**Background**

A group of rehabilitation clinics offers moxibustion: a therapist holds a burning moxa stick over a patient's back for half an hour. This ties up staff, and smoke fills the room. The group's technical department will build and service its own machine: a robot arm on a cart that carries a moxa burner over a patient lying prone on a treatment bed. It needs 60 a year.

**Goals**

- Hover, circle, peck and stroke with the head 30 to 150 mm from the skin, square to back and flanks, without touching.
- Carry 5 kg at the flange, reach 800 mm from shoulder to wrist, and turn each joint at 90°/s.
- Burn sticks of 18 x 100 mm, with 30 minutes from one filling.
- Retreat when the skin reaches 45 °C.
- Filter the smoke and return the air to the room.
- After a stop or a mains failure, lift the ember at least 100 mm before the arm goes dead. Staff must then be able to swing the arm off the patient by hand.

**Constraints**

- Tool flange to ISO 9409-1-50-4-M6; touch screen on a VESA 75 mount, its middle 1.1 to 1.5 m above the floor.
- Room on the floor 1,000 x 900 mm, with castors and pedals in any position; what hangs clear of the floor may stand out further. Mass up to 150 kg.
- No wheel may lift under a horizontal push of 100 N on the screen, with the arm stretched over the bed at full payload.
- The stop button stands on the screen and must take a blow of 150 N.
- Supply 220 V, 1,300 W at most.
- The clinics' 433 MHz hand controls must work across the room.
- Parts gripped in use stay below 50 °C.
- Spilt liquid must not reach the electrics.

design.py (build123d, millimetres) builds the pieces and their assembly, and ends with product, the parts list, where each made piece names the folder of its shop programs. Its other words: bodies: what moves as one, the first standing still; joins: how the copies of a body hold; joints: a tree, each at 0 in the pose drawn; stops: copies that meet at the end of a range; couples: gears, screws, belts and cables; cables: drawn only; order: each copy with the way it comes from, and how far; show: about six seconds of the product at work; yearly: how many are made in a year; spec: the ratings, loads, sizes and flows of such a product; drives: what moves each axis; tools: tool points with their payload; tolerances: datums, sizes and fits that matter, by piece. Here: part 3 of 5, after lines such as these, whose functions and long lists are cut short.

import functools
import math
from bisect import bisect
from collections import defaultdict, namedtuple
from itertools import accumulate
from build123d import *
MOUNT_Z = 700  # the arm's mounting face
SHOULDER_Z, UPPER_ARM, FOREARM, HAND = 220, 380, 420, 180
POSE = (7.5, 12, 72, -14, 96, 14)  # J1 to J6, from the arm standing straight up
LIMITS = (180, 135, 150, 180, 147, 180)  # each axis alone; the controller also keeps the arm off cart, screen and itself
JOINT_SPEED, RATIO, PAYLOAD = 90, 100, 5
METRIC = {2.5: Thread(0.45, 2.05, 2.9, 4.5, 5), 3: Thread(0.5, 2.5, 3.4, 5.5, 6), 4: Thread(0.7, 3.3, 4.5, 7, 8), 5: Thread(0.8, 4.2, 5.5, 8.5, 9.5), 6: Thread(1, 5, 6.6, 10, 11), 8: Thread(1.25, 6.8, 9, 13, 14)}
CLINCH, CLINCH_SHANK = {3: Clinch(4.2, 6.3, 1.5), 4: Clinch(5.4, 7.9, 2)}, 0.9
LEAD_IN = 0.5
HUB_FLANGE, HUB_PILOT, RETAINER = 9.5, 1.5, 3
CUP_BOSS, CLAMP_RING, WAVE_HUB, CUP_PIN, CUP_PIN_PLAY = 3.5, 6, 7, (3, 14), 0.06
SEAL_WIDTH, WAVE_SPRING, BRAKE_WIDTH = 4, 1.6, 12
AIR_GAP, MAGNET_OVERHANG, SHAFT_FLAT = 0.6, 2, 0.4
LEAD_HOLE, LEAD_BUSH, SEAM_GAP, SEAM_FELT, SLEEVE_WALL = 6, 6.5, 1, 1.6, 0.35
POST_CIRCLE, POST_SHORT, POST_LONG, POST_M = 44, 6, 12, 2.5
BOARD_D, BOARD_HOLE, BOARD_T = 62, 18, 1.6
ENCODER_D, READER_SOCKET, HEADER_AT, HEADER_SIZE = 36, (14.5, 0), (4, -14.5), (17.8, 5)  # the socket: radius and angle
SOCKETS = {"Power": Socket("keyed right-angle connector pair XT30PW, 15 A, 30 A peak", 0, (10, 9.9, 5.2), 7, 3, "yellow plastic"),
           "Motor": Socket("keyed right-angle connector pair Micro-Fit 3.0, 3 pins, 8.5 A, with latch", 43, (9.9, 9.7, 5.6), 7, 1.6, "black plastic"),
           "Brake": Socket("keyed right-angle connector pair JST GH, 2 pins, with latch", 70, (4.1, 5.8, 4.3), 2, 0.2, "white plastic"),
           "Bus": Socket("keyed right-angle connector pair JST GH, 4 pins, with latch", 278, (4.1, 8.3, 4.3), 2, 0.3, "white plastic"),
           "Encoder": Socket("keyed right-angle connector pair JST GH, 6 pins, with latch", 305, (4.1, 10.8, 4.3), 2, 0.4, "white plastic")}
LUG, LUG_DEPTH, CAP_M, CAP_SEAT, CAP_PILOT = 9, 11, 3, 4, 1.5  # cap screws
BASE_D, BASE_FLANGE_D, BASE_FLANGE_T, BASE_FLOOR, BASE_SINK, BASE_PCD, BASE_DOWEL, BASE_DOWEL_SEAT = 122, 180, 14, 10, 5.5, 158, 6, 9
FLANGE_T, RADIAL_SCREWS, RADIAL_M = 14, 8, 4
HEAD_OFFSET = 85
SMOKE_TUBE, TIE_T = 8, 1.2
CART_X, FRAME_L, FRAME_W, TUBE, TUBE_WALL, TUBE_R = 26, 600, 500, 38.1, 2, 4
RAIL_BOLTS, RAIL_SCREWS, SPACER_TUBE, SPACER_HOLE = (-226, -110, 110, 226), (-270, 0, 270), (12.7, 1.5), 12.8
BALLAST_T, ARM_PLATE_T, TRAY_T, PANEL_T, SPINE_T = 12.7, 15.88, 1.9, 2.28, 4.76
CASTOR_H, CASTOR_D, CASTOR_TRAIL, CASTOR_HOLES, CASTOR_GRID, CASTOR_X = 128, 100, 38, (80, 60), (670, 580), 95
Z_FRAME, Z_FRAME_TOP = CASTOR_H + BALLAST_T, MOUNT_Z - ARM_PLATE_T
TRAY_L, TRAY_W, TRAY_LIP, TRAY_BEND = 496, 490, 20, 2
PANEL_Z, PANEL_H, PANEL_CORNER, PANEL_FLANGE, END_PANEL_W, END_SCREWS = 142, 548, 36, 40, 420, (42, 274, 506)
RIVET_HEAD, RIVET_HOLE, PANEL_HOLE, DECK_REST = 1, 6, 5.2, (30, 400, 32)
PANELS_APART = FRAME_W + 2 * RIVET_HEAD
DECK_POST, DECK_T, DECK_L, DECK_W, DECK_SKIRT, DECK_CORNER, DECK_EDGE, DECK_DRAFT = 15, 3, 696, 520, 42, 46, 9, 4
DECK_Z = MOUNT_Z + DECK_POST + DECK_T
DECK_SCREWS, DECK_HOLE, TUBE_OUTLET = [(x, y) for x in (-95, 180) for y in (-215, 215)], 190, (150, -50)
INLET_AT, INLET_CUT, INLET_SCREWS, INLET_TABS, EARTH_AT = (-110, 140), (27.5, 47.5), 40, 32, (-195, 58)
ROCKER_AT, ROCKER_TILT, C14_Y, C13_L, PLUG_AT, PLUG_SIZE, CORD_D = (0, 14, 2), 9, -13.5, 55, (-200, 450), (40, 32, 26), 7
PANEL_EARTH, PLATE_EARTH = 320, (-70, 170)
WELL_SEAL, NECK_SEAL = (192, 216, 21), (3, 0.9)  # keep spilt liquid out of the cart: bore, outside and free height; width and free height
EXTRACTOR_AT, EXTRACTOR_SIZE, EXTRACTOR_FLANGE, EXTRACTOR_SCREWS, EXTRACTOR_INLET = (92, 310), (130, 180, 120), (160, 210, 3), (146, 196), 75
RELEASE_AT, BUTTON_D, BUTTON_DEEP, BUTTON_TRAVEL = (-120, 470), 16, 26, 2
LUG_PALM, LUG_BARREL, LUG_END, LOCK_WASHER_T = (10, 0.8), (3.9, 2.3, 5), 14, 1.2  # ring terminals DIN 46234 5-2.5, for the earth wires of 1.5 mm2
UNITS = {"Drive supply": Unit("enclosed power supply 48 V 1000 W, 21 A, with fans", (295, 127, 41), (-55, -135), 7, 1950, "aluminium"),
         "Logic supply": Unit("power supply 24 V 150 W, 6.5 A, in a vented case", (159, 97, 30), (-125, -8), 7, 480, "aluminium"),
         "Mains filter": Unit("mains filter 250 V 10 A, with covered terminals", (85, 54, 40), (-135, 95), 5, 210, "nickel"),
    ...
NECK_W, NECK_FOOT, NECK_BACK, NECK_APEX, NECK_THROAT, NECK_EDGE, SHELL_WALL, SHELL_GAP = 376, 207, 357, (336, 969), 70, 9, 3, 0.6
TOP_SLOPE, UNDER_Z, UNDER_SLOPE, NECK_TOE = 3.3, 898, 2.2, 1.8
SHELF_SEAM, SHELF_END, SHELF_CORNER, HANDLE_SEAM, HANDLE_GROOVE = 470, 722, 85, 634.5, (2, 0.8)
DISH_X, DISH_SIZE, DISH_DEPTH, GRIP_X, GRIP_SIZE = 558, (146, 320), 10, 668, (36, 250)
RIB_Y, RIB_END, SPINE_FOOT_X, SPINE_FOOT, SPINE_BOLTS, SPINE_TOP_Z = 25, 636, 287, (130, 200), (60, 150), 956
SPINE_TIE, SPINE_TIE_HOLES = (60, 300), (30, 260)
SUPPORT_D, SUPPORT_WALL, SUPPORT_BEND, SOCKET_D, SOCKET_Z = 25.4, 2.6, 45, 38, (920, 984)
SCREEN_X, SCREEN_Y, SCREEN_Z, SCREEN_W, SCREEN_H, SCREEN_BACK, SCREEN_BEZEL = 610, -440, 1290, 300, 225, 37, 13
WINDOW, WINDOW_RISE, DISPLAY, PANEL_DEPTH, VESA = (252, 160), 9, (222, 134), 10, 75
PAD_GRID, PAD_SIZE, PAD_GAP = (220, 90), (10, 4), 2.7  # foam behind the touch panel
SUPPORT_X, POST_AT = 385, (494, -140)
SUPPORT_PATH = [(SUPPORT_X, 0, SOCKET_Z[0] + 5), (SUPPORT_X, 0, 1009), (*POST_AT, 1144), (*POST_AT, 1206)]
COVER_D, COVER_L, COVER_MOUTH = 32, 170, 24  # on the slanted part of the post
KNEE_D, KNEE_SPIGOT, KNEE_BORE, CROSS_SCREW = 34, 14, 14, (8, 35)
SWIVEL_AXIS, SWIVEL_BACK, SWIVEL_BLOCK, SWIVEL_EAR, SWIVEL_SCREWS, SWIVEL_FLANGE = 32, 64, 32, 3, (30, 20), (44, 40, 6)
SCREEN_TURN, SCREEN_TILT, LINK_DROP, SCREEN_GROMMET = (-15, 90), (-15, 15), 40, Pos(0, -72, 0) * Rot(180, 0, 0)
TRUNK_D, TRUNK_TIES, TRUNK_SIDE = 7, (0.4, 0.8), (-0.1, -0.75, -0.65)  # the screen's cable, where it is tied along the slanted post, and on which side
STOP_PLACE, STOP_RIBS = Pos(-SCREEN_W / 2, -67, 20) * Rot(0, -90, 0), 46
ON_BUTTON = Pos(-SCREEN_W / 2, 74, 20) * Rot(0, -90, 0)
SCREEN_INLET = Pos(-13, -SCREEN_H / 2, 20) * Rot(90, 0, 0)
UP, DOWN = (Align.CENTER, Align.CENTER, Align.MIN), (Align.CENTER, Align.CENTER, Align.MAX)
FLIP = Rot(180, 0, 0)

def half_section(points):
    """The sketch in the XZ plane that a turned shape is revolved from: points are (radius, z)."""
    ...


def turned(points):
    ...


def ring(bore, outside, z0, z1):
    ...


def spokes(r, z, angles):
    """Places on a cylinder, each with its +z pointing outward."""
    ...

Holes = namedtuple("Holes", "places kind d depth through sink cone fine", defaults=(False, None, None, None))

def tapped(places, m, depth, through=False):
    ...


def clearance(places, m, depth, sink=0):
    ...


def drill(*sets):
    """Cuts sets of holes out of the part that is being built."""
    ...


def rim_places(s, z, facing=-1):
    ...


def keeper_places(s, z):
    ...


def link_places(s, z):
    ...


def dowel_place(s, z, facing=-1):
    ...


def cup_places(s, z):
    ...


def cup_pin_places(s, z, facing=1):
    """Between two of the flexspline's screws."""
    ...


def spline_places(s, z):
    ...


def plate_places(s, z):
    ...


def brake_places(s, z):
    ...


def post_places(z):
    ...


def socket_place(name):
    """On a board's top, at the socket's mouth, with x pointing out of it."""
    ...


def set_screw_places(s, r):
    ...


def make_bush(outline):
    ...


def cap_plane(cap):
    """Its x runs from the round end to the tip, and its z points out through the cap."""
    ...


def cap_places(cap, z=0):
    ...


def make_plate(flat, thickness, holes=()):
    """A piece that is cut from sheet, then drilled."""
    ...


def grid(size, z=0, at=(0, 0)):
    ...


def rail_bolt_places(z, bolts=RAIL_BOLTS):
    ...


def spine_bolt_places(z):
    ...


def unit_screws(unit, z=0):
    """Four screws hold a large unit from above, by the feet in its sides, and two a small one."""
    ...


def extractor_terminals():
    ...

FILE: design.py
def make_smoke_extractor():
    """Its flange lies on the service panel at z = 0. The filters are changed through its door, and it blows out into the room."""
    width, height, depth = EXTRACTOR_SIZE
    with BuildPart() as case:
        Box(width, height, depth, align=DOWN)
        with BuildSketch():
            RectangleRounded(*EXTRACTOR_FLANGE[:2], 6)
        extrude(amount=EXTRACTOR_FLANGE[2])
        with BuildSketch(Plane.XY.offset(EXTRACTOR_FLANGE[2])), Locations((0, 28)):
            RectangleRounded(width - 10, 112, 4)
        extrude(amount=3)  # filter door
        with Locations((width / 2 - 18, 28, EXTRACTOR_FLANGE[2])):
            Cylinder(8, 12, align=UP)  # its quarter-turn knob
        with Locations((0, -60, EXTRACTOR_FLANGE[2])), GridLocations(0, 10, 1, 5):
            Box(100, 5, 8, align=DOWN, mode=Mode.SUBTRACT)  # outlet
        with Locations(*extractor_terminals()):
            Cylinder(3.3, 2, align=UP)
        with Locations(Pos(0, height / 2, -EXTRACTOR_INLET) * Rot(-90, 0, 0)):
            Cylinder(4, 8, align=DOWN, mode=Mode.SUBTRACT)  # M8 inlet
        drill(clearance(grid(EXTRACTOR_SCREWS, EXTRACTOR_FLANGE[2]), 4, EXTRACTOR_FLANGE[2]))
    return case.part


def make_button_body():
    """Its bezel seats on z = 0."""
    r = BUTTON_D / 2
    with BuildPart() as switch:
        revolve(half_section([(0, 4 - BUTTON_DEEP), (r - 1, 4 - BUTTON_DEEP), (r - 1, -14), (r, -14, 0.5), (r, 0), (r + 2, 0), (r + 2, 2, 0.8), (6.1, 2), (6.1, -4), (0, -4)]), Axis.Z)
        with Locations(*[(x, 0, -BUTTON_DEEP) for x in (-3, 3)]):
            Box(0.8, 2.8, 4, align=UP)
    return switch.part


def make_button_head():
    return make_bush([(0, BUTTON_TRAVEL - 4), (6.05, BUTTON_TRAVEL - 4), (6.05, 2, 0.4), (0, 2)])


def make_well_seal():
    """Drawn as the deck squeezes it. What runs down the arm stays in this well, and is wiped out."""
    return make_bush(ring(*WELL_SEAL[:2], 0, DECK_POST))


def make_neck_seal():
    """Drawn free: the neck's shells squeeze it by a third."""
    foot = (NECK_BACK - NECK_FOOT - NECK_TOE, NECK_W)
    with BuildPart() as seal:
        with BuildSketch(), Locations((NECK_BACK - foot[0] / 2, 0)):
            RectangleRounded(*foot, NECK_EDGE)
            RectangleRounded(*[side - 2 * NECK_SEAL[0] for side in foot], NECK_EDGE - NECK_SEAL[0], mode=Mode.SUBTRACT)
        extrude(amount=NECK_SEAL[1])
    return seal.part


def tray_holes():
    """Diameter and place of each hole."""
    return [(METRIC[8].free, p) for p in rail_bolt_places(0)] + [(CLINCH[4].hole, Pos(*u.at) * p) for u in UNITS.values() for p in unit_screws(u)] + [(METRIC[5].free, Pos(*EARTH_AT))]


def make_tray():
    with BuildPart() as tray:
        with BuildSketch(Plane.XZ) as side:
            with Locations((CART_X, 0)):
                RectangleRounded(TRAY_L, 3 * TRAY_LIP, TRAY_BEND + TRAY_T, align=(Align.CENTER, Align.MIN))
            offset(side.sketch, amount=-TRAY_T, mode=Mode.SUBTRACT)
            Rectangle(2 * TRAY_L, 2 * TRAY_LIP, mode=Mode.INTERSECT)
        extrude(amount=TRAY_W / 2, both=True)
        for d, place in tray_holes():
            with Locations(place):
                Hole(d / 2, 2 * TRAY_T)
    return tray.part


def side_screw_places():
    """On the outside of a side panel, whose origin is the middle of the cart at the panel's lower edge."""
    return [Pos(x, -PANELS_APART / 2 - PANEL_T, z - PANEL_Z) * Rot(90, 0, 0) for x in RAIL_SCREWS for z in (Z_FRAME + TUBE / 2, Z_FRAME_TOP - TUBE / 2)]


SIDE_EARTH = Pos(0, -PANELS_APART / 2, PANEL_EARTH) * Rot(-90, 0, 0)
FLANGE_END = PANELS_APART / 2 - PANEL_CORNER - PANEL_FLANGE


def clinch_places():
    """On the inside of a side panel's flanges."""
    return [Pos(side * (FRAME_L / 2 + PANEL_CORNER), -FLANGE_END - 16, z) * Rot(0, -90 * side, 0) for side in (-1, 1) for z in END_SCREWS]


def make_side_panel():
    with BuildPart() as panel:
        with BuildSketch():
            RectangleRounded(FRAME_L + 2 * (PANEL_CORNER + PANEL_T), PANELS_APART + 2 * PANEL_T, PANEL_CORNER + PANEL_T)
            RectangleRounded(FRAME_L + 2 * PANEL_CORNER, PANELS_APART, PANEL_CORNER, mode=Mode.SUBTRACT)
            with Locations((0, -FLANGE_END)):
                Rectangle(2 * FRAME_L, FRAME_W, align=(Align.CENTER, Align.MAX), mode=Mode.INTERSECT)
        extrude(amount=PANEL_H)
        drill(Holes([*side_screw_places(), SIDE_EARTH], "drilled", PANEL_HOLE, PANEL_T, True), Holes(clinch_places(), "drilled", CLINCH[4].hole, PANEL_T, True))
    return panel.part


def end_screw_places(z):
    return [Pos(side * (FLANGE_END + 16), y, z) for side in (-1, 1) for y in END_SCREWS]


def end_panel_flat(inlet):
    with BuildSketch() as flat:
        RectangleRounded(END_PANEL_W, PANEL_H, 5, align=(Align.CENTER, Align.MIN))
        with Locations(*end_screw_places(0), (0, PANEL_EARTH)):
            Circle(PANEL_HOLE / 2, mode=Mode.SUBTRACT)
        with Locations((0, 440 if inlet else 150)), GridLocations(90, 14, 3, 6):
            SlotOverall(76, 5, mode=Mode.SUBTRACT)
        if inlet:
            with Locations(INLET_AT):
                RectangleRounded(*INLET_CUT, 2, mode=Mode.SUBTRACT)  # IEC 60320 C14
                with GridLocations(INLET_SCREWS, 0, 2, 1):
                    Circle(METRIC[3].free / 2, mode=Mode.SUBTRACT)
        else:
            with Locations(EXTRACTOR_AT):
                RectangleRounded(EXTRACTOR_SIZE[0] + 2, EXTRACTOR_SIZE[1] + 2, 1, mode=Mode.SUBTRACT)
                with GridLocations(*EXTRACTOR_SCREWS, 2, 2):
                    Circle(CLINCH[4].hole / 2, mode=Mode.SUBTRACT)
            with Locations(RELEASE_AT):
                Circle(BUTTON_D / 2 + 0.2, mode=Mode.SUBTRACT)
    return flat.sketch


def make_inlet_panel():
    return make_plate(end_panel_flat(True), PANEL_T)


def make_service_panel():
    return make_plate(end_panel_flat(False), PANEL_T)

def deck_body(wall, skirt=DECK_SKIRT):
    """The deck's top lies at z = 0."""
    grow = (skirt - DECK_SKIRT) * math.tan(math.radians(DECK_DRAFT)) - wall
    with BuildPart(mode=Mode.PRIVATE) as solid:
        with BuildSketch(Plane.XY.offset(-skirt)), Locations((CART_X, 0)):
            RectangleRounded(DECK_L + 2 * grow, DECK_W + 2 * grow, DECK_CORNER + grow)
        extrude(amount=skirt - wall, taper=DECK_DRAFT)
        fillet(solid.faces().sort_by(Axis.Z)[-1].edges(), DECK_EDGE - wall)
    return solid.part


def deck_cutouts():
    with BuildSketch() as cutouts:
        Circle(DECK_HOLE / 2)
        with Locations((SPINE_FOOT_X, 0)):
            RectangleRounded(SPINE_FOOT[0] + 4, SPINE_FOOT[1] + 4, 8)
    return cutouts.sketch


def deck_holes():
    return [clearance([Pos(*at) for at in DECK_SCREWS], 4, DECK_T), Holes([Pos(*TUBE_OUTLET)], "drilled", 12, DECK_T, True)]


def make_deck():
    with BuildPart() as deck:
        add(deck_body(0))
        add(deck_body(DECK_T), mode=Mode.SUBTRACT)
        extrude(deck_cutouts(), amount=2 * DECK_T, both=True, mode=Mode.SUBTRACT)
        drill(*deck_holes())
    return deck.part


# ---- Swivel castor with brake, 100 x 32: the origin is the middle of its plate's top ----
CASTOR_AXLE, CASTOR_RIVET = Pos(-CASTOR_TRAIL, 0, CASTOR_D / 2 - CASTOR_H) * Rot(90, 0, 0), Pos(-58, 0, -23) * Rot(90, 0, 0)


def make_castor_plate():
    with BuildPart() as plate:
        Box(100, 85, 3, align=DOWN)
        fillet(plate.edges().filter_by(Axis.Z), 7.5)
        with GridLocations(*CASTOR_HOLES, 2, 2):
            Hole(4.5)
        revolve(half_section([(0, -3), (23, -3), (29.4, -7.5), (6, -7.5), (6, -15.7), (9, -15.7), (6, -18.7), (0, -18.7)]), Axis.Z)  # upper race and king pin
    return plate.part


def make_castor_fork():
    with BuildPart() as fork:
        with BuildSketch(Plane.YZ), Locations((0, -13 - CASTOR_H)):
            RectangleRounded(49, 2 * CASTOR_H, 6.25)
            RectangleRounded(44, 2 * CASTOR_H - 5, 3.75, mode=Mode.SUBTRACT)
        extrude(amount=CASTOR_D, both=True)
        with BuildSketch(Plane.XZ):
            Polygon((32, -13), (32, -26), (-32, -95), (-54, -88), (-64, -20), (-34, -13), align=None)
        extrude(amount=CASTOR_D, both=True, mode=Mode.INTERSECT)
        with Locations((-82, 0, -13)):
            Box(100, 44, 15, mode=Mode.SUBTRACT)
        revolve(half_section([(6.1, -13), (32, -13), (29.4, -7.55), (6.1, -7.55)]), Axis.Z)  # lower race
        Cylinder(6.1, 40, mode=Mode.SUBTRACT)
        with Locations(CASTOR_AXLE):
            Cylinder(5, 65)
        with Locations(CASTOR_RIVET):
            Cylinder(2.5, 51)
        for side in (-1, 1):
            with BuildSketch(Plane(CASTOR_AXLE).offset(side * 24.5)):
                RegularPolygon(8, 6, major_radius=False)
            extrude(amount=side * 6.5)
    return fork.part


def make_castor_wheel():
    with BuildPart() as wheel:
        add(turned([(5.1, -21.8), (11, -21.8), (11, -6.4), (33, -6.4), (33, -15), (38, -16), (50, -16, 4), (50, 16, 4), (38, 16), (33, 15), (33, 6.4), (11, 6.4), (11, 21.8), (5.1, 21.8)]).moved(CASTOR_AXLE))
    return wheel.part


def make_castor_pedal():
    with BuildPart() as pedal:
        with BuildSketch(Plane(CASTOR_RIVET)):
            Circle(4)
            Polygon((0, -3), (0, 3), (-18, -0.7), (-53, -8.7), (-53, -11.3), (-18, -3.3), align=None)
            Circle(2.55, mode=Mode.SUBTRACT)
        extrude(amount=21.6, both=True)
    return pedal.part


def make_earth_lug():
    """The wire enters along -x."""
    (width, thick), (outside, bore, length) = LUG_PALM, LUG_BARREL
    with BuildPart() as lug:
        with BuildSketch():
            Circle(width / 2)
            Rectangle(LUG_END - length + 1, outside, align=(Align.MIN, Align.CENTER))
            Circle(2.65, mode=Mode.SUBTRACT)
        extrude(amount=thick)
        with Locations(Pos(LUG_END, 0, outside / 2 + 0.1) * Rot(0, 90, 0)):
            Cylinder(outside / 2, length, align=DOWN)
            Cylinder(bore / 2, length, align=DOWN, mode=Mode.SUBTRACT)
    return lug.part


def make_lock_washer_m5():
    return make_bush(ring(5.6, 9.2, 0, LOCK_WASHER_T))


def c14_outline(play=0.0):
    """IEC 60320 C13 and C14."""
    x, y = 12.3 - play, 8.3 - play
    with BuildSketch(Plane.XY.offset(3), mode=Mode.PRIVATE) as outline, Locations((0, C14_Y)):
        Polygon((-x, -y), (x, -y), (x, y - 5), (x - 5, y), (5 - x, y), (-x, y - 5), align=None)
    return outline.sketch


def c14_pins(z):
    return [(-7, C14_Y - 2, z), (7, C14_Y - 2, z), (0, C14_Y + 2, z)]


def make_mains_inlet():
    """The cord plugs in from +z; the fuse drawer lies in the middle and the rocker at +y."""
    with BuildPart() as inlet:
        with BuildSketch():
            Polygon((-15.5, -25.75), (15.5, -25.75), (25, -4), (25, 4), (15.5, 25.75), (-15.5, 25.75), (-25, 4), (-25, -4), align=None)
        extrude(amount=3)
        with BuildSketch():
            RectangleRounded(INLET_CUT[0] - 0.4, INLET_CUT[1] - 0.4, 2.3)
        extrude(amount=-24)
        extrude(c14_outline(), amount=-16.5, mode=Mode.SUBTRACT)
        with Locations(*c14_pins(-14)):
            Box(2, 4, 15.5, align=UP)
        with Locations(*c14_pins(-24), *grid((8, 7), -24, ROCKER_AT)):
            Box(0.8, 4.8, INLET_TABS - 24, align=DOWN)
        with Locations((0, 0.3, 3)):
            Box(23, 7, 0.4, align=UP)
        with Locations(ROCKER_AT):
            Box(19.2, 13, 16, mode=Mode.SUBTRACT)
        drill(Holes([Pos(side * INLET_SCREWS / 2, 0, 3) for side in (-1, 1)], "drilled", METRIC[3].free, 3, True, cone=6.72))
    return inlet.part


def make_cord_connector():
    with BuildPart() as connector:
        with BuildSketch(Plane.XY.offset(3)), Locations((0, C14_Y)):
            RectangleRounded(30, 19, 4)
        extrude(amount=30, taper=5)
        extrude(c14_outline(0.3), amount=-16)
        with Locations((0, C14_Y, C13_L)):
            Cone(6.5, 4.5, C13_L - 33, align=DOWN)
        with Locations(*c14_pins(-14)):
            Box(2, 4, 16, align=UP, mode=Mode.SUBTRACT)
    return connector.part


def make_mains_plug():
    """It lies on the floor; the cord leaves along -x."""
    with BuildPart() as plug:
        Box(*PLUG_SIZE, align=UP)
        fillet(plug.edges().filter_by(Axis.X), 6)
        with Locations(*[Pos(PLUG_SIZE[0] / 2, y, PLUG_SIZE[2] / 2 + z) * Rot(lean, 0, 0) for y, z, lean in ((-6.85, -5, 30), (6.85, -5, -30), (0, 6, 0))]):
            Box(19, 1.5, 6.3, align=(Align.MIN, Align.CENTER, Align.CENTER))
    return plug.part


def make_mains_rocker():
    with BuildPart() as rocker:
        with BuildSketch(Plane.XZ):
            Polygon((-8.8, 3.2), (0, 1.8), (8.8, 3.2), (8.2, -3), (-8.2, -3), align=None)
        extrude(amount=6.3, both=True)
    return rocker.part


# ======== Console ========
def top_place(x, y=0):
    """On the top of neck and shelf, with z pointing up out of it."""
    return Pos(x, y, NECK_APEX[1] - (x - NECK_APEX[0]) * math.tan(math.radians(TOP_SLOPE))) * Rot(0, TOP_SLOPE, 0)


def under_place(x):
    """On their underside, with z pointing down out of it."""
    return Pos(x, 0, UNDER_Z + (x - NECK_BACK) * math.tan(math.radians(UNDER_SLOPE))) * Rot(0, 180 - UNDER_SLOPE, 0)


TIE_SEATS = [Pos(NECK_BACK, 0, 780) * Rot(0, 90, 0), under_place(SHELF_SEAM), under_place(RIB_END - 36)]
NECK_OUTLET = top_place(354, -50)
AERIAL_SIZE, AERIAL_AT = (90, 16, 1), Pos(380, NECK_W / 2 - SHELL_WALL, 925) * Rot(90, 0, 0)  # on the rear shell's inner face, clear of the metal panels


def shell_screw_places():
    return [seat * p for seat in TIE_SEATS for p in grid(SPINE_TIE_HOLES)]


def console_side(wall):
    """The side view of neck and shelf, run on past the deck and past the handle."""
    far, lean = SHELF_END + 30, (NECK_APEX[0] - NECK_FOOT) / (NECK_APEX[1] - DECK_Z)
    with BuildSketch() as side:
        Polygon((NECK_FOOT - 40 * lean, DECK_Z - 40), (NECK_BACK, DECK_Z - 40), (NECK_BACK, UNDER_Z), (far, under_place(far).position.Z), (far, top_place(far).position.Z), NECK_APEX, align=None)
        fillet(side.vertices().filter_by(lambda v: abs(v.Y - UNDER_Z) < 0.01), NECK_THROAT)
        fillet(side.vertices().sort_by(Axis.Y)[-1], NECK_EDGE + 7)
        if wall:
            offset(amount=-wall, kind=Kind.INTERSECTION)
    return side.sketch


def creases(solid):
    """The edges at which two faces meet at an angle."""
    faces = solid.faces()
    pairs = [(edge, [f.normal_at(edge @ 0.5) for f in faces if edge in f.edges()]) for edge in solid.edges()]
    return [edge for edge, normals in pairs if normals[0].get_angle(normals[-1]) > 5]


@functools.cache
def console_body(wall):
    with BuildPart(mode=Mode.PRIVATE) as solid:
        extrude(Plane.XZ * console_side(wall), amount=NECK_W, both=True)
        with BuildSketch(), Locations((SHELF_END - wall, 0)):
            RectangleRounded(SHELF_END, NECK_W - 2 * wall, SHELF_CORNER - wall, align=(Align.MAX, Align.CENTER))
        extrude(amount=2 * NECK_APEX[1], mode=Mode.INTERSECT)
        fillet([edge for edge in creases(solid.part) if edge.center().Z > DECK_Z], NECK_EDGE - wall)
    return solid.part


def make_neck_shell(side):
    """side: -1 toward the bed, 1 away from it."""
    with BuildPart() as shell:
        add(console_body(0))
        add(console_body(SHELL_WALL), mode=Mode.SUBTRACT)
        with Locations((SHELF_SEAM - SHELL_GAP / 2, side * (NECK_W + SHELL_GAP) / 2, DECK_Z + SHELL_GAP)):
            Box(SHELF_SEAM - NECK_FOOT - NECK_TOE, NECK_W, NECK_W, align=(Align.MAX, Align.CENTER, Align.MIN), mode=Mode.INTERSECT)
        with Locations(top_place(SUPPORT_X).position):
            Cylinder(SOCKET_D / 2 + 0.5, 20, mode=Mode.SUBTRACT)
        drill(clearance(shell_screw_places(), 4, SHELL_WALL))
        if side < 0:
            drill(Holes([NECK_OUTLET], "drilled", 12, SHELL_WALL, True))
            with BuildSketch(Plane(top_place(372, -125))):
                RectangleRounded(24, 44, 3)
                RectangleRounded(21, 41, 1.5, mode=Mode.SUBTRACT)
            extrude(amount=-1, mode=Mode.SUBTRACT)  # the frame of a knock-out
    return shell.part


def shelf_wells(grow):
    """The dish in the shelf's top, and the slot that leaves the push handle."""
    with BuildPart(mode=Mode.PRIVATE) as dish:
        with BuildSketch(Plane(top_place(DISH_X)).offset(5)):
            RectangleRounded(DISH_SIZE[0] + 2 * grow, DISH_SIZE[1] + 2 * grow, 45 + grow)
        extrude(amount=-5 - DISH_DEPTH - grow)
        fillet(dish.faces().sort_by(Axis.Z)[0].edges(), 8 + grow)
    with BuildPart(mode=Mode.PRIVATE) as slot:
        with BuildSketch(Plane(top_place(GRIP_X)).offset(5)):
            SlotOverall(GRIP_SIZE[1] + 2 * grow, GRIP_SIZE[0] + 2 * grow, rotation=90)
        extrude(amount=-70)
    return [dish.part, slot.part]


def make_shelf():
    with BuildPart() as room:
        add(console_body(SHELL_WALL))
        add(shelf_wells(SHELL_WALL), mode=Mode.SUBTRACT)
    with BuildPart() as groove:
        with Locations((HANDLE_SEAM, 0, UNDER_Z)):
            Box(HANDLE_GROOVE[0], 2 * NECK_W, NECK_W)
        add(console_body(HANDLE_GROOVE[1]), mode=Mode.SUBTRACT)
    with BuildPart() as shelf:
        add(console_body(0))
        add(shelf_wells(0), mode=Mode.SUBTRACT)
        fillet([edge for edge in creases(shelf.part) if abs(edge.center().X - GRIP_X) < GRIP_SIZE[0] / 2 + 4], SHELL_WALL)
        add(room.part, mode=Mode.SUBTRACT)
        add(groove.part, mode=Mode.SUBTRACT)  # the seam at which the handle begins
        split(bisect_by=Plane.YZ.offset(SHELF_SEAM + SHELL_GAP / 2))
        drill(clearance(shell_screw_places()[4:], 4, SHELL_WALL))
    return shelf.part


def make_seam_seal(k):
    """The foam between the neck's two shells, drawn as they squeeze it. It comes in three lengths: front, rear and top."""
    with BuildPart() as seams:
        add(console_body(0))
        add(console_body(SHELL_WALL), mode=Mode.SUBTRACT)
        with Locations((SHELF_SEAM - SHELL_GAP / 2, 0, DECK_Z + NECK_SEAL[1])):
            Box(SHELF_SEAM - NECK_FOOT - NECK_TOE, SHELL_GAP, NECK_W, align=(Align.MAX, Align.CENTER, Align.MIN), mode=Mode.INTERSECT)
        with Locations(top_place(SUPPORT_X).position):
            Cylinder(SOCKET_D / 2 + 0.5, 20, mode=Mode.SUBTRACT)
    with BuildPart() as seal:
        add(seams.solids().sort_by(Axis.X)[k])
    return seal.part


def make_shelf_seal():
    """Drawn as neck and shelf squeeze it."""
    with BuildPart() as seal:
        add(console_body(0))
        add(console_body(SHELL_WALL), mode=Mode.SUBTRACT)
        with Locations((SHELF_SEAM, 0, UNDER_Z)):
            Box(SHELL_GAP, 2 * NECK_W, NECK_W, mode=Mode.INTERSECT)
    return seal.part


def make_aerial():
    with BuildPart() as strip:
        Box(*AERIAL_SIZE, align=UP)
    return strip.part


def spine_foot_flat():
    with BuildSketch() as flat:
        with Locations((SPINE_FOOT_X, 0)):
            RectangleRounded(*SPINE_FOOT, 8)
        with Locations(*spine_bolt_places(0)):
            Circle(METRIC[8].free / 2, mode=Mode.SUBTRACT)
    return flat.sketch


def make_spine_foot():
    return make_plate(spine_foot_flat(), SPINE_T)


def spine_rib_flat():
    """Its back and lower edges carry the ties, which lie against the shells."""
    foot, top, nose = MOUNT_Z + SPINE_T, SPINE_TOP_Z - SPINE_T, top_place(RIB_END).position.Z - DISH_DEPTH - SHELL_WALL - 2
    with BuildSketch() as flat:
        Polygon((232, foot), (RIB_END, foot), (RIB_END, nose), (SHELF_SEAM + 10, nose + 8), (SHELF_SEAM - 10, top), (340, top), (232, foot + 36), align=None)
        add(console_side(SHELL_WALL + SPINE_T), mode=Mode.INTERSECT)
        with Locations((304, 780)):
            Circle(26, mode=Mode.SUBTRACT)
    return flat.sketch


def make_spine_rib():
    return make_plate(spine_rib_flat(), SPINE_T)


def spine_tie_flat():
    with BuildSketch() as flat:
        RectangleRounded(*SPINE_TIE, 6)
    return flat.sketch


def spine_tie_holes():
    return [tapped(grid(SPINE_TIE_HOLES, SPINE_T), 4, SPINE_T, True)]


def make_spine_tie():
    return make_plate(spine_tie_flat(), SPINE_T, spine_tie_holes())


def spine_top_flat():
    with BuildSketch() as flat:
        with Locations((12, 0)):
            RectangleRounded(104, 2 * RIB_Y + 24, 6)
        Circle(SOCKET_D / 2 + 0.15, mode=Mode.SUBTRACT)
    return flat.sketch


def make_spine_top():
    return make_plate(spine_top_flat(), SPINE_T)


def socket_screw_places(r):
    return spokes(r, SOCKET_Z[1] - 8, (40, 140))


def support_socket_outline():
    r, bore, (low, high) = SOCKET_D / 2, SUPPORT_D / 2 + 0.1, SOCKET_Z
    return [(9, low), (r, low, 1), (r, SPINE_TOP_Z), (r + 3, SPINE_TOP_Z), (r + 3, SPINE_TOP_Z + 3), (r, SPINE_TOP_Z + 3), (r, high, LEAD_IN), (bore, high, 1), (bore, SUPPORT_PATH[0][2]), (9, SUPPORT_PATH[0][2])]


def cross_screw_places(r):
    """Its thread is at the rear, and its tip at the front."""
    return spokes(r, SOCKET_Z[1] - 10, (90, 270))


def support_socket_holes():
    rear, front = cross_screw_places(SOCKET_D / 2)
    return [tapped(socket_screw_places(SOCKET_D / 2), 6, 7, True), tapped([rear], CROSS_SCREW[0], 7.5, True), Holes([front], "drilled", CROSS_SCREW[0] + 0.1, 7.5, True)]


def screen_support_holes():
    return [Holes([Pos(SUPPORT_X, 0) * cross_screw_places(SUPPORT_D / 2)[0]], "drilled", CROSS_SCREW[0] + 0.2, SUPPORT_D, True)]


def make_support_socket():
    with BuildPart() as socket:
        revolve(half_section(support_socket_outline()), Axis.Z)
        drill(*support_socket_holes())
    return socket.part


def make_support_boot():
    with BuildPart() as boot:
        for plane, length, width in ((Plane(top_place(SUPPORT_X + 25)), 108, 68), (Plane((SUPPORT_X + 8, 0, 998)), 62, 46)):
            with BuildSketch(plane):
                SlotOverall(length, width)
        loft()
        fillet(boot.faces().sort_by(Axis.Z)[-1].edges(), 4)
        with Locations((SUPPORT_X, 0, SOCKET_Z[1] + 0.3)):
            Cylinder(SOCKET_D / 2 + 0.3, 40, align=DOWN, mode=Mode.SUBTRACT)
            Cylinder(SUPPORT_D / 2 + 2.6, 40, mode=Mode.SUBTRACT)
        drill(Holes([Pos(SUPPORT_X, 0) * p for p in socket_screw_places(50)], "drilled", 6.4, 36, True),
              Holes([Pos(SUPPORT_X, 0) * cross_screw_places(50)[0]], "drilled", CROSS_SCREW[0] + 0.6, 36, True))
    return boot.part


def make_screen_support():
    with BuildPart() as tube:
        with BuildLine() as path:
            FilletPolyline(*SUPPORT_PATH, radius=SUPPORT_BEND)
        with BuildSketch(Plane(SUPPORT_PATH[0])):
            Circle(SUPPORT_D / 2)
            Circle(SUPPORT_D / 2 - SUPPORT_WALL, mode=Mode.SUBTRACT)
        sweep(path=path.wire())
        drill(*screen_support_holes())
    return tube.part


KNEE_RISE, LINK_START = (math.sqrt(KNEE_D ** 2 - d ** 2) / 2 for d in (SUPPORT_D, SUPPORT_D - 2 * SUPPORT_WALL))
KNEE, LINK_END = Vector(SUPPORT_PATH[-1]) + Vector(0, 0, KNEE_RISE), Vector(SCREEN_X, SCREEN_Y + SWIVEL_BACK + SPINE_T, SCREEN_Z - LINK_DROP)
LINK_WAY = (LINK_END - KNEE).normalized()
LINK_AT, LINK_L, LINK_MITRE = Plane(KNEE, Vector(0, 1, 0) - LINK_WAY * LINK_WAY.Y, LINK_WAY).location, (LINK_END - KNEE).length, LINK_WAY.get_angle(Vector(0, -1, 0))


def knee_outline():
    """From the spigot's end to the shoulder that sits on the post."""
    r, end = SUPPORT_D / 2 - SUPPORT_WALL - 0.2, -KNEE_RISE - KNEE_SPIGOT
    return [(r - LEAD_IN, end), (r, end + LEAD_IN), (r, -KNEE_RISE), (SUPPORT_D / 2, -KNEE_RISE)]


def knee_holes():
    return [Holes([Pos(-KNEE) * LINK_AT * Pos(0, 0, KNEE_D / 2)], "drilled", KNEE_BORE, KNEE_D / 2)]


def make_support_knee():
    """A ball that joins post and link; the stop button's cores pass through it."""
    end = knee_outline()[0][1]
    with BuildPart() as knee:
        with BuildSketch(Plane.XZ):
            with BuildLine():
                Polyline((0, KNEE_D / 2), (0, 0.3 * KNEE_BORE), (KNEE_BORE / 2, 0), (KNEE_BORE / 2, end), *knee_outline())
                ThreePointArc(knee_outline()[-1], (KNEE_D / 2, 0), (0, KNEE_D / 2))
            make_face()
        revolve(axis=Axis.Z)
        drill(*knee_holes())
    return knee.part


def make_screen_link():
    """Reaches forward behind the screen"""
    with BuildPart() as link:
        with BuildSketch(Plane.XY.offset(LINK_START)):
            Circle(SUPPORT_D / 2)
            Circle(SUPPORT_D / 2 - SUPPORT_WALL, mode=Mode.SUBTRACT)
        extrude(amount=LINK_L)
        split(bisect_by=Plane(Pos(0, 0, LINK_L) * Rot(0, -LINK_MITRE, 0)), keep=Keep.BOTTOM)
    return link.part


TRUNK_EYE = Pos((COVER_D + TRUNK_D) / 2 + TIE_T, 0, 0)


def post_place(part, side):
    """So far up the slanted part of the post, with x toward this side."""
    start, run = Vector(SUPPORT_PATH[1]), Vector(SUPPORT_PATH[2]) - Vector(SUPPORT_PATH[1])
    return Plane(start + run * part, run.cross(Vector(side)).cross(run), run).location


def support_tie_places():
    return [post_place(part, TRUNK_SIDE) for part in TRUNK_TIES]


def make_support_cover():
    """Snaps over the post from the front."""
    with BuildPart() as cover:
        revolve(half_section([(SUPPORT_D / 2, -COVER_L / 2), (COVER_D / 2, -COVER_L / 2, 1.5), (COVER_D / 2, COVER_L / 2, 1.5), (SUPPORT_D / 2, COVER_L / 2)]), Axis.Z)
        Box(COVER_D, COVER_MOUTH, COVER_L, align=(Align.MAX, Align.CENTER, Align.CENTER), mode=Mode.SUBTRACT)
    return cover.part


def make_support_tie():
    with BuildPart() as strap:
        with BuildSketch():
            for grow, mode in ((TIE_T, Mode.ADD), (0.05, Mode.SUBTRACT)):
                Circle(COVER_D / 2 + grow, mode=mode)
                with Locations(TRUNK_EYE):
                    Circle(TRUNK_D / 2 + grow, mode=mode)
        extrude(amount=1.8, both=True)
    return strap.part


# The screen's origin is the middle of its back; z points to the user.
def screen_plate_flat():
    with BuildSketch() as flat:
        with Locations((0, -LINK_DROP / 2)):
            RectangleRounded(SWIVEL_FLANGE[0], LINK_DROP + SWIVEL_FLANGE[1], 6)
        with Locations(*grid(SWIVEL_SCREWS)):
            Circle(METRIC[4].free / 2, mode=Mode.SUBTRACT)
        with Locations((0, -LINK_DROP)):
            Circle(9, mode=Mode.SUBTRACT)
    return flat.sketch


def make_screen_plate():
    return make_plate(screen_plate_flat(), SPINE_T)


def swivel_ears(turn, reach):
    """Two ears on the block's sides, from its axis to a plate at z = reach. Turned by 90, they lie above and below it."""
    with BuildPart(mode=Mode.PRIVATE) as ears:
        for side in (-1, 1):
            with BuildSketch(Plane.YZ.offset(side * SWIVEL_BLOCK / 2)), Locations((0, -SWIVEL_AXIS)):
                Circle(9)
                Polygon((-9, 0), (9, 0), (13, reach + SWIVEL_AXIS), (-13, reach + SWIVEL_AXIS), align=None)
                Circle(4.05, mode=Mode.SUBTRACT)
            extrude(amount=SWIVEL_EAR, dir=(side, 0, 0))
    return [ear.rotate(Axis.Z, turn) for ear in ears.solids()]


def make_swivel_flange():
    with BuildPart() as flange:
        with BuildSketch(Plane.XY.offset(-SWIVEL_BACK)):
            RectangleRounded(*SWIVEL_FLANGE[:2], 3)
        extrude(amount=SWIVEL_FLANGE[2])
        add(swivel_ears(90, 1 - SWIVEL_BACK))
        drill(tapped(grid(SWIVEL_SCREWS, SWIVEL_FLANGE[2] - SWIVEL_BACK), 4, SWIVEL_FLANGE[2], True))
    return flange.part


def make_swivel_block():
    """Its friction washers and their springs aren't drawn"""
    with BuildPart() as block, Locations((0, 0, -SWIVEL_AXIS)):
        Box(SWIVEL_BLOCK - 0.1, SWIVEL_BLOCK - 0.1, 18)
        for turn in ((90, 0, 0), (0, 90, 0)):
            Cylinder(4, SWIVEL_BLOCK + 2 * SWIVEL_EAR + 2, rotation=turn)
    return block.part


def make_swivel_plate():
    with BuildPart() as plate:
        with BuildSketch():
            RectangleRounded(VESA + 20, VESA + 20, 8)
            with Locations(*grid((VESA, VESA))):
                Circle(METRIC[4].free / 2, mode=Mode.SUBTRACT)
        extrude(amount=-SWIVEL_EAR)
        add(swivel_ears(0, -1))
    return plate.part


def screen_screw_places(z):
    return [Pos(x * (SCREEN_W / 2 - 14), y * (SCREEN_H / 2 - 11), z) * FLIP for x in (-1, 0, 1) for y in (-1, 1)]


Z_PADS = SCREEN_BACK + SCREEN_BEZEL - SHELL_WALL - PANEL_DEPTH - PAD_GAP


def screen_box(wall, z0, z1, edge):
    """The housing between its seam at z0 and its outer face at z1."""
    with BuildPart(mode=Mode.PRIVATE) as box:
        with BuildSketch(Plane.XY.offset(z0)):
            RectangleRounded(SCREEN_W - 2 * wall, SCREEN_H - 2 * wall, 10 - wall)
        extrude(amount=z1 - z0 - math.copysign(wall, z1 - z0))
        fillet(box.faces().sort_by(Axis.Z)[-1 if z1 > z0 else 0].edges(), edge - wall)
    return box.part


def make_screen_back():
    with BuildPart() as back:
        add(screen_box(0, SCREEN_BACK, 0, 5))
        add(screen_box(SHELL_WALL, SCREEN_BACK, 0, 5), mode=Mode.SUBTRACT)
        with Locations(*grid((VESA, VESA))):
            Cylinder(6, 12, align=UP)
            Cylinder(2.5, 10, align=UP, mode=Mode.SUBTRACT)  # VESA 75, for M4 inserts
        with Locations(*grid(PAD_GRID, 1, (0, WINDOW_RISE))):
            Cylinder(PAD_SIZE[0] / 2 + 0.5, Z_PADS - 1, align=UP)
        with Locations((2 - SCREEN_W / 2, STOP_PLACE.position.Y, 2)), GridLocations(0, STOP_RIBS, 1, 2):
            Box(20, SHELL_WALL, Z_PADS - 2, align=(Align.MIN, Align.CENTER, Align.MIN))  # take a blow on the stop button
        with Locations(*screen_screw_places(0)):
            Cylinder(6, SCREEN_BACK, align=DOWN)
        with Locations((0, SCREEN_H / 2 - 32, 0)), GridLocations(10, 0, 15, 1):
            Box(3, 24, 3 * SHELL_WALL, mode=Mode.SUBTRACT)  # vents
        drill(Holes(screen_screw_places(0), "drilled", 3.9, SCREEN_BACK, True, (7.5, SCREEN_BACK - 4)), Holes([STOP_PLACE], "drilled", 22.3, SHELL_WALL, True),
              Holes([ON_BUTTON], "drilled", BUTTON_D + 0.4, SHELL_WALL, True), Holes([SCREEN_INLET, SCREEN_GROMMET], "drilled", 12, SHELL_WALL, True))
    return back.part


def make_screen_bezel():
    front = SCREEN_BACK + SCREEN_BEZEL
    with BuildPart() as bezel:
        add(screen_box(0, SCREEN_BACK, front, 7))
        add(screen_box(SHELL_WALL, SCREEN_BACK, front, 7), mode=Mode.SUBTRACT)
        with BuildSketch(Plane.XY.offset(front - SHELL_WALL)), Locations((0, WINDOW_RISE)):
            Rectangle(WINDOW[0] + 12.6, WINDOW[1] + 12.6)
            Rectangle(WINDOW[0] + 8.6, WINDOW[1] + 8.6, mode=Mode.SUBTRACT)
        extrude(amount=-5)  # locates the panel
        with BuildSketch(Plane.XY.offset(front)), Locations((0, WINDOW_RISE)):
            RectangleRounded(*WINDOW, 2)
        extrude(amount=-SHELL_WALL, mode=Mode.SUBTRACT)
        with Locations(*screen_screw_places(SCREEN_BACK)):
            Cylinder(4.5, SCREEN_BEZEL - 2, align=DOWN)
            Cylinder(1.35, 10.5, align=DOWN, mode=Mode.SUBTRACT)
    return bezel.part


def make_touch_panel():
    with BuildPart() as panel:
        with Locations((0, WINDOW_RISE, SCREEN_BACK + SCREEN_BEZEL - SHELL_WALL)):
            Box(WINDOW[0] + 8, WINDOW[1] + 8, PANEL_DEPTH, align=DOWN)
            Box(90, 60, PANEL_DEPTH + 10, align=DOWN)  # its driver
            Box(DISPLAY[0] + 2.4, DISPLAY[1] + 2.4, 2, align=DOWN, mode=Mode.SUBTRACT)
    return panel.part


def make_display():
    with BuildPart() as display:
        with Locations((0, WINDOW_RISE, SCREEN_BACK + SCREEN_BEZEL - SHELL_WALL)):
            Box(*DISPLAY, 2, align=DOWN)
    return display.part


# ---- Emergency stop, 22 mm: its collar seats on z = 0 ----
STOP_RISE, STOP_TRAVEL, STOP_DEEP = 31, 5, 47


def make_stop_body():
    with BuildPart() as collar:
        revolve(half_section([(0, -17), (9, -17, 0.5), (9, -13), (11, -13), (11, 0), (14.75, 0), (14.75, 11, 1), (9.15, 11), (9.15, 5.2), (0, 5.2)]), Axis.Z)
    return collar.part


def make_stop_head():
    with BuildPart() as head:
        with Locations((0, 0, STOP_RISE)):
            Cylinder(15, 14, align=DOWN)
            fillet(head.edges().group_by(Axis.Z)[-1], 7)
            fillet(head.edges().group_by(Axis.Z)[0], 1.5)
        with Locations((0, 0, 10.2)):
            Cylinder(9, 12, align=UP)
    return head.part


def make_stop_nut():
    with BuildPart() as nut:
        with BuildSketch(Plane.XY.offset(-SHELL_WALL)):
            Circle(14.5)
            with PolarLocations(14.5, 12):
                Circle(1.45, mode=Mode.SUBTRACT)
            Circle(11, mode=Mode.SUBTRACT)
        extrude(amount=-6)
    return nut.part


def make_stop_contacts():
    with BuildPart() as contacts:
        with Locations((0, 0, -13)):
            Box(29.5, 29.5, 6, align=DOWN)
            Cylinder(9, 4, align=DOWN, mode=Mode.SUBTRACT)
        with Locations((0, 0, -STOP_DEEP)), GridLocations(10, 0, 2, 1):
            Box(9.7, 38, STOP_DEEP - 19, align=UP)
        with Locations(*grid((10, 28), -STOP_DEEP)):
            Cylinder(2.75, 1, align=UP, mode=Mode.SUBTRACT)  # terminal screws
    return contacts.part


# ======== Assembly ========
J1 = Pos(0, 0, MOUNT_Z) * Rot(0, 0, POSE[0])
J2 = J1 * Pos(0, 0, SHOULDER_Z) * Rot(POSE[1], 0, 0)
J3 = J2 * Pos(0, 0, UPPER_ARM) * Rot(POSE[2], 0, 0)
J4 = J3 * Rot(0, 0, POSE[3])
J5 = J4 * Pos(0, 0, FOREARM) * Rot(POSE[4], 0, 0)
J6 = J5 * Pos(0, 0, HAND) * Rot(0, 0, POSE[5])
SHOULDER_AT, ELBOW_AT, BASE_AT = J1 * Pos(0, 0, SHOULDER_Z) * FLIP, J3 * Rot(0, 0, 180), Pos(0, 0, MOUNT_Z + BASE_FLOOR)
TOOL_AT, HEAD_AT, SCREEN_AT = J6 * Pos(0, 0, -FLANGE_T) * FLIP, J6 * Pos(0, HEAD_OFFSET, 0), Pos(SCREEN_X, SCREEN_Y, SCREEN_Z) * Rot(90, 0, 0)
WORLD, X, Y, Z = Pos(), Vector(1, 0, 0), Vector(0, 1, 0), Vector(0, 0, 1)

pieces, places, bodies, joins, groups = {}, defaultdict(list), defaultdict(list, cart=[]), [], []
joints, stops, couples, drives = [], [], [], []


def spot(frame, *point):
    return (frame * Pos(*point)).position


def way(frame, direction=Z):
    return spot(frame, direction) - frame.position


def made(name, material, finish):
    pieces[name] = {"folder": name.lower().replace(" ", "_"), "material": material, "finish": finish}
    return name


def bought(name, sold_as, material=None, finish=None, grams=None, **more):
    pieces[name] = {"bought": sold_as, **({"material": material, "finish": finish, "grams": grams} if material else {}), **more}
    return name


def thread(d, place, start, end, male=False, fine=None):
    return {"male": male, "d": d, "pitch": fine or (METRIC[d].pitch if d in METRIC else 1.5), "from": spot(place, 0, 0, start), "to": spot(place, 0, 0, end)}


def fit(name, body_name, *where):
    """Places copies of a piece on a body, and gives their names."""
    copies = [f"{name}-{len(places[name]) + k + 1}" for k in range(len(where))]
    places[name] += where
    bodies[body_name] += copies
    return copies


def placed(name, shape):
    return [place * shape for place in places[name]]


class Group:
    """Steps of assembly. A group with a name is built aside and then put in as one."""

    def __init__(self, name=None):
        self.name, self.steps = name, []

    def put(self, copies, source=Z, travel=150):
        """source: the way that they come from, or a list of moves from their place outward."""
        self.steps.append({"put": copies, **({"path": source} if isinstance(source, list) else {"from": source, "travel": travel})})
        return copies[0]

    def join_in(self, group, source=Z, travel=150):
        groups.append({"group": group.name, "steps": group.steps})
        self.put(["@" + group.name], source, travel)

    def each(self, name, body_name, frame, where, travel, then=None):
        """Copies that each come in along their own z, after a move from the side if there is one."""
        by_way = defaultdict(list)
        for place in where:
            by_way[tuple(round(v, 6) for v in way(frame * place))] += fit(name, body_name, frame * place)
        for source, copies in by_way.items():
            self.put(copies, [Vector(source) * travel, then] if then else source, travel)
        return [copy for copies in by_way.values() for copy in copies]

    def screw(self, m, length, body_name, frame, where, standard="ISO4762", then=None, travel=None):
        kind = {"ISO4762": "Screw M", "ISO7380": "Button screw M", "ISO10642": "Countersunk screw M", "ISO4026": "Set screw M", "TAPPING": "Tapping screw "}[standard]
        name = bought(f"{kind}{m}x{length}", f"{standard} {'' if standard == 'TAPPING' else 'M'}{m}x{length}")
        return self.each(name, body_name, frame, where, travel or length + (8 if then else 2), then)

    def standoffs(self, m, length, body_name, frame, where, stud=6):
        name = bought(f"Standoff M{m}x{length}", f"male-female hexagon standoff M{m} x {length} + {stud}, brass", "brass", "brass", round(m * m * length / 36 + 0.2, 1),
                      threads=[thread(m, WORLD, -0.7, -stud, True), thread(m, WORLD, length, length - min(length - 1, 8))])
        return self.each(name, body_name, frame, where, 8)

    def dowels(self, d, length, body_name, frame, where, host):
        for pin in self.each(bought(f"Dowel {d}x{length}", f"ISO2338 {d}x{length}"), body_name, frame, where, length + 2):
            joins.append([pin, host, "press"])

    def clinch_nuts(self, m, body_name, frame, where, host, special=None):
        for nut in self.each(special or bought(f"Clinch nut M{m}", f"CLINCH M{m}"), body_name, frame, where, 5):
            joins.append([nut, host, "press"])

    def inserts(self, m, body_name, frame, where, host):
        for insert in self.each(bought(f"Insert M{m}", f"INSERT M{m}x{2 * m}"), body_name, frame, where, 2 * m + 2):
            joins.append([insert, host, "press"])  # melted in with a hot tip


ALLOY, CAST, STEEL, SHEET, WHITE, BLUE = "aluminium 6061-T6", "aluminium A356", "mild steel S235", "aluminium 5052-H32", "#f2f1f4 paint", "#1c56c8 paint"

def joint_drive(number, s, case_at, case, output_at, output, on_axis, with_boards):
    """One joint's drive as a group, with its output hub in it. on_axis: the joint's frame and direction."""
    axis, rotor, rear, n = f"J{number}", f"J{number} rotor", way(case_at), s.name
    drive, shaft_set, output_set = Group(f"{axis} drive"), Group(f"{axis} rotor set"), Group(f"{axis} output set")
    motor = f"frameless torque motor {s.stator} x {s.stack}, 48 V, {s.motor_nm} N m"
    reducer = f"strain wave reducer, cup type, size {s.size}, {RATIO}:1"
    roller = "crossed roller bearing {} x {} x {}, sealed".format(*s.roller)
    brake = f"spring-applied brake 24 V 6 W, {s.brake_nm} N m, {s.brake} x {BRAKE_WIDTH}"
    encoder = f"dual magnetic ring encoder 5 V, 19 bit, bore {s.ball[0]}"

    def turned_piece(name, body_name, at, material=ALLOY, finish="aluminium"):
        return fit(made(f"{n} {name}", material, finish), body_name, at)

    def unit(name, body_name, at, *data, **more):
        return fit(bought(f"{n} {name}", *data, **more), body_name, at)

    def ball_bearing(z):
        at = case_at * Pos(0, 0, z)
        return unit("bearing outer ring", case, at, f"BEARING {s.ball_no}") + unit("bearing inner ring", rotor, at, f"BEARING {s.ball_no}")

    motor_case = drive.put(turned_piece("motor case", case, case_at), rear)
    drive.put(front_bearing := ball_bearing(s.z_front), rear)
    stator = drive.put(unit("stator stack", case, case_at, motor, "steel", "grey steel", s.motor_g[0]) + unit("stator windings", case, case_at, motor, "copper", "copper", s.motor_g[1]), rear)
    shaft = shaft_set.put(turned_piece("rotor shaft", rotor, case_at, "alloy steel 42CrMo4", "blackened steel"), rear)
    magnets = shaft_set.put(unit("motor rotor", rotor, case_at, motor, "steel", "nickel", s.motor_g[2]), rear)
    drive.join_in(shaft_set, rear)
    drive.put(rear_bearing := ball_bearing(s.z_rear), rear)
    drive.put(unit("wave spring", case, case_at * Pos(0, 0, s.z_rear + s.ball[2]), f"wave spring washer for a {s.ball[1]} mm bore, {s.spring_t} thick, {s.spring_free} high when free", "spring steel", "blackened steel", round(s.ball[1] * s.spring_t / 21, 1), flexible=True), rear)
    plate = drive.put(turned_piece("rear plate", case, case_at), rear)
    drive.screw(2.5, 10, case, case_at, plate_places(s, s.z_brake))
    bush = drive.put(fit(bought("Lead bush", f"nylon insulating sleeve 5 x {LEAD_HOLE} x {LEAD_BUSH}", "pa6", "white plastic", 0.1), case, case_at * Pos(s.lead_r, 0, s.z_brake)), rear, 10)
    drive.put(unit("brake", case, case_at, brake, "steel", "blackened steel", s.brake_g[0], threads=[thread(POST_M, p, 0, -6.5) for p in post_places(s.z_rings)])
              + unit("brake disc", rotor, case_at, brake, "steel", "grey steel", s.brake_g[1]), rear)
    drive.screw(2.5, 16, case, case_at, brake_places(s, s.z_rings))
    motor_ring = drive.put(unit("motor encoder ring", rotor, case_at, f"magnetic encoder ring, incremental, bore {s.ball[0]}", "steel", "black rubber", 12), rear)
    # Up to here the case is open at the front, so that an anvil takes each pressing and the balls take none.
    seal = drive.put(unit("lip seal", case, case_at, f"shaft seal {s.ball[0]} x {s.ball[0] + 8} x {SEAL_WIDTH}, NBR", "rubber", "black rubber", 2), -rear)
    hub_r = s.ball[0] / 2 + 4.5
    generator = drive.put(unit("wave generator", rotor, case_at, reducer, "steel", "steel", s.gear_g[2], threads=[thread(3, p, 0, -4.5) for p in set_screw_places(s, hub_r)]), -rear)
    drive.screw(3, 4, rotor, case_at, [p * Pos(0, 0, -sunk) for p, sunk in zip(set_screw_places(s, hub_r), (0.5 + SHAFT_FLAT, 0.5))], "ISO4026")
    drive.put(unit("circular spline", case, case_at, reducer, "steel", "steel", s.gear_g[0]), -rear)
    drive.put(turned_piece("gear case", case, case_at), -rear)
    drive.screw(s.spline_m, s.spline_screw, case, case_at, spline_places(s, s.z_spline - s.spline_web))

    hub = output_set.put(turned_piece("output hub", output, output_at, "aluminium 7075-T6"), rear)
    output_set.dowels(s.dowel, 8, output, output_at, dowel_place(s, 5), hub)
    output_set.put(unit("roller outer ring", case, case_at, roller, "steel", "steel", s.roller_g[0]) + unit("roller inner ring", output, output_at, roller, "steel", "steel", s.roller_g[1]), rear)
    output_set.dowels(*CUP_PIN, output, output_at, cup_pin_places(s, s.z_roller - 8), hub)
    output_set.put(unit("inner shim", output, output_at, f"shim ring {s.roller[0] + 0.2:g} x {s.roller[0] + 6}, picked from 0.15 to 0.35", "steel", "steel", round(s.roller[0] / 75, 1)), rear)
    output_set.put(turned_piece("inner retainer", output, output_at, "steel C45", "blackened steel"), rear)
    cup = output_set.put(unit("flexspline", output, output_at, reducer, "steel", "steel", s.gear_g[1]), rear)
    clamp = output_set.put(turned_piece("clamp ring", output, output_at, "steel C45", "blackened steel"), rear)
    output_set.screw(s.cup_m, s.cup_screw, output, output_at, cup_places(s, s.z_cup_screws))
    tube = output_set.put(turned_piece("cable tube", output, output_at, "stainless steel 304", "stainless steel"), rear)
    sleeve = output_set.put(unit("cable sleeve", output, output_at, f"thin-walled nylon sleeve {s.way} x {s.z_tube:.0f}", "pa6", "white plastic", round(s.way / 25, 1)), -rear)
    v_ring = output_set.put(unit("V-ring", output, output_at, f"V-ring seal for a {s.tube_d:g} mm shaft, NBR", "rubber", "black rubber", round(s.tube_d / 20, 1)), rear)
    drive.put(unit("outer shim", case, case_at, f"shim ring {s.roller[1] - 4} x {s.roller[1] - 0.2:g}, picked from 0.15 to 0.35", "steel", "steel", round(s.roller[1] / 125, 1)), -rear)
    drive.join_in(output_set, -rear)
    drive.put(turned_piece("outer retainer", case, case_at, "steel C45", "blackened steel"), -rear)
    drive.screw(s.rim_m, 10, case, case_at, keeper_places(s, HUB_FLANGE - RETAINER))

    output_ring = drive.put(unit("output encoder ring", output, output_at, f"magnetic encoder ring, absolute, bore {s.tube_d:g}", "steel", "black rubber", 4), rear)
    drive.standoffs(POST_M, POST_SHORT, case, case_at, post_places(s.z_rings))
    reader = drive.put(unit("encoder reader", case, case_at, encoder, "FR4", "green plastic", 5), rear)
    grip = drive.put(unit("cable grip", case, case_at, f"split rubber cable grip for a {s.way + 2} mm hole", "rubber", "black rubber", round(s.way / 12, 1), flexible=True), rear, 10)
    if with_boards:
        drive.standoffs(POST_M, POST_SHORT, case, case_at, post_places(s.z_reader + BOARD_T))
    else:
        drive.screw(POST_M, 6, case, case_at, post_places(s.z_reader + BOARD_T))

    joins.extend([[bush, plate, "glue"], [grip, reader, "snap"]])
    joins.extend([[seal, motor_case, "press"], [front_bearing[0], motor_case, "press"], [front_bearing[1], shaft, "press"], [rear_bearing[1], shaft, "press"],
                  [stator, motor_case, "glue"], [magnets, shaft, "glue"], [sleeve, hub, "glue"], [tube, clamp, "press"], [v_ring, tube, "press"], [motor_ring, shaft, "press"], [output_ring, tube, "press"]])
    # With both encoder rings drawn off, the brake lifts away at the rear and the output set comes out at the front.
    carried = number % 2  # the odd joints' drives ride on the link that they move
    line = {"type": "hinge", "at": case_at.position, "axis": way(*on_axis)}
    joints.append({"name": axis, "on": output if carried else case, "moves": case if carried else output, "range": [end * LIMITS[number - 1] - POSE[number - 1] for end in (-1, 1)], **line})
    joints.append({"name": rotor, "on": case, "moves": rotor, **line})
    couples.append({"follows": rotor, "drive": axis, "ratio": RATIO if carried else -RATIO, "between": [generator, cup], "unit": True})
    drives.append({"joint": axis, "by": [stator, magnets], "rated": s.rated, "peak": s.peak, "speed": JOINT_SPEED, "brake": True})
    return drive


def fit_boards(group, s, case, at):
    """Each board comes with its sockets soldered on, and goes in through the cap's opening."""
    for z, level in zip(s.z_boards, ("lower", "upper")):
        filled = Group(f"{case} {level} board")
        board = filled.put(fit(made("Drive board", "FR4", "green plastic"), case, at * Pos(0, 0, z)), way(at))
        for name, socket in SOCKETS.items():
            pair = bought(f"{name} connector", socket.sold_as, "pa6", socket.finish, socket.grams)
            joins.append([filled.put(fit(pair, case, at * Pos(0, 0, z) * socket_place(name)), way(at), 10), board, "solder"])
        if level == "lower":
            header = bought("Stacking header", f"board stacking header 2 x 7, 2.54 mm, 3 A a pin, {POST_LONG} high", "pa6", "black plastic", 2.2)
            joins.append([filled.put(fit(header, case, at * Pos(*HEADER_AT, z + BOARD_T)), way(at), 20), board, "solder"])  # its pins, and their socket on the upper board, aren't drawn
        else:
            group.standoffs(POST_M, POST_LONG, case, at, post_places(z - POST_LONG))
        group.join_in(filled, way(at), 70)
    group.screw(POST_M, 6, case, at, post_places(s.z_boards[1] + BOARD_T))


def close_cap(group, name, cap, body_name, at):
    group.put(fit(made(name, "PA12", BLUE), body_name, at), way(at * cap_plane(cap).location), 70)
    group.screw(CAP_M, 10, body_name, at, cap_places(cap, CAP_SEAT))


def two_joint_module(name, m, at, bend, roll):
    """bend, roll: the joint's number, the place and body of its output, and its axis."""
    s, case, group = m.drive, name.lower(), Group(f"{name} module")
    housing = group.put(fit(made(f"{name} housing", CAST, WHITE), case, at))
    for (number, output_at, output, on_axis), seat in ((roll, m.roll), (bend, m.bend)):
        group.join_in(joint_drive(number, s, at * seat, case, output_at, output, on_axis, seat is m.bend), -way(at * seat))
        group.screw(s.rim_m, s.rim_screw, case, at * seat, rim_places(s, HUB_FLANGE - RETAINER))
        felt = bought(f"{s.name} seam ring", f"self-adhesive felt ring {s.rim + 0.4} x {s.seam_ring} x {SEAM_FELT}", "felt", "dark grey felt", 0.5)
        joins.append([group.put(fit(felt, case, at * seat), -way(at * seat), 60), housing, "glue"])
    fit_boards(group, s, case, at * m.bend)
    return group


def screw_link(group, s, body_name, at):
    group.screw(s.link_m, s.link_screw, body_name, at, link_places(s, -s.link_web))


def weld(copy, *others):
    joins.extend([copy, other, "weld"] for other in others)  # MIG fillets


def grommet(group, place, panel, body_name="cart"):
    copies = group.each(bought("Grommet", "rubber grommet for a 12 mm hole, 12 x 8, 3 mm panel", "rubber", "black rubber", 1, flexible=True), body_name, WORLD, [place], 10)
    joins.append([*copies, panel, "snap"])


def cable_entry(group, place, panel, body_name="cart"):
    relief = bought("Strain relief", "split strain relief bush for a 7 mm round cable, 12 mm hole, 3 mm panel", "pa6", "black plastic", 0.8)
    joins.append([*group.each(relief, body_name, WORLD, [place], 10), panel, "snap"])


def tube_fitting(group, body_name, place):
    name = bought("Tube fitting", "push-in fitting M8, 8 mm tube, straight, FKM seals, 150 C", "brass", "nickel", 15, threads=[thread(8, WORLD, 0, -6, True)])
    group.each(name, body_name, WORLD, [place], 10)


def push_button(group, name, body_name, place, wall):
    """Its own spring brings it back."""
    button = f"momentary push button, {BUTTON_D} mm panel hole, 1 NO 24 V 3 A"
    group.put(fit(bought("Button body", button, "brass", "nickel", 12, threads=[thread(BUTTON_D, WORLD, -14, -0.5, True)]), body_name, place)
              + fit(bought("Button head", button, "brass", "nickel", 4), name, place), way(place), 40)
    group.each(bought("Button nut", button, "brass", "nickel", 2, threads=[thread(BUTTON_D, WORLD, 0, 3)]), body_name, place, [Pos(0, 0, -wall) * FLIP], BUTTON_DEEP + 1, -60 * Y)
    joints.append({"name": name, "type": "slide", "on": body_name, "moves": name, "at": place.position, "axis": -way(place), "range": [0, BUTTON_TRAVEL], "holds_by": "hand"})


def stacked_lug(place, k):
    """Ring terminal k on a stud: each lies on the one before, a quarter turn from it."""
    return place * Pos(0, 0, k * LUG_PALM[1]) * Rot(0, 0, -90 * k)


def earth_point(group, place, sheet=0, wires=1):
    """A ring terminal for each wire and a lock washer on a bare patch: on a stud through a sheet, or under a screw in a plate."""
    palms = wires * LUG_PALM[1]
    top = [Pos(0, 0, palms + LOCK_WASHER_T)]
    if sheet:
        group.screw(5, 12, "cart", place, [Pos(0, 0, -sheet) * FLIP], "ISO7380")
    for k in range(wires):
        group.each(bought("Earth lug", "bare ring terminal 1.5-2.5 mm2, M5, DIN 46234", "copper, tinned", "tin", 0.9), "cart", WORLD, [stacked_lug(place, k)], 20)
    group.each(bought("Lock washer M5", "spring lock washer M5, DIN 127 B, 5.1 x 9.2 x 1.2", "zinc steel", "zinc steel", 0.36), "cart", place, [Pos(0, 0, palms)], 20)
    if sheet:
        group.each(bought("Nut M5", "ISO4032 M5"), "cart", place, top, 20)
    else:
        group.screw(5, 12, "cart", place, top, "ISO7380")
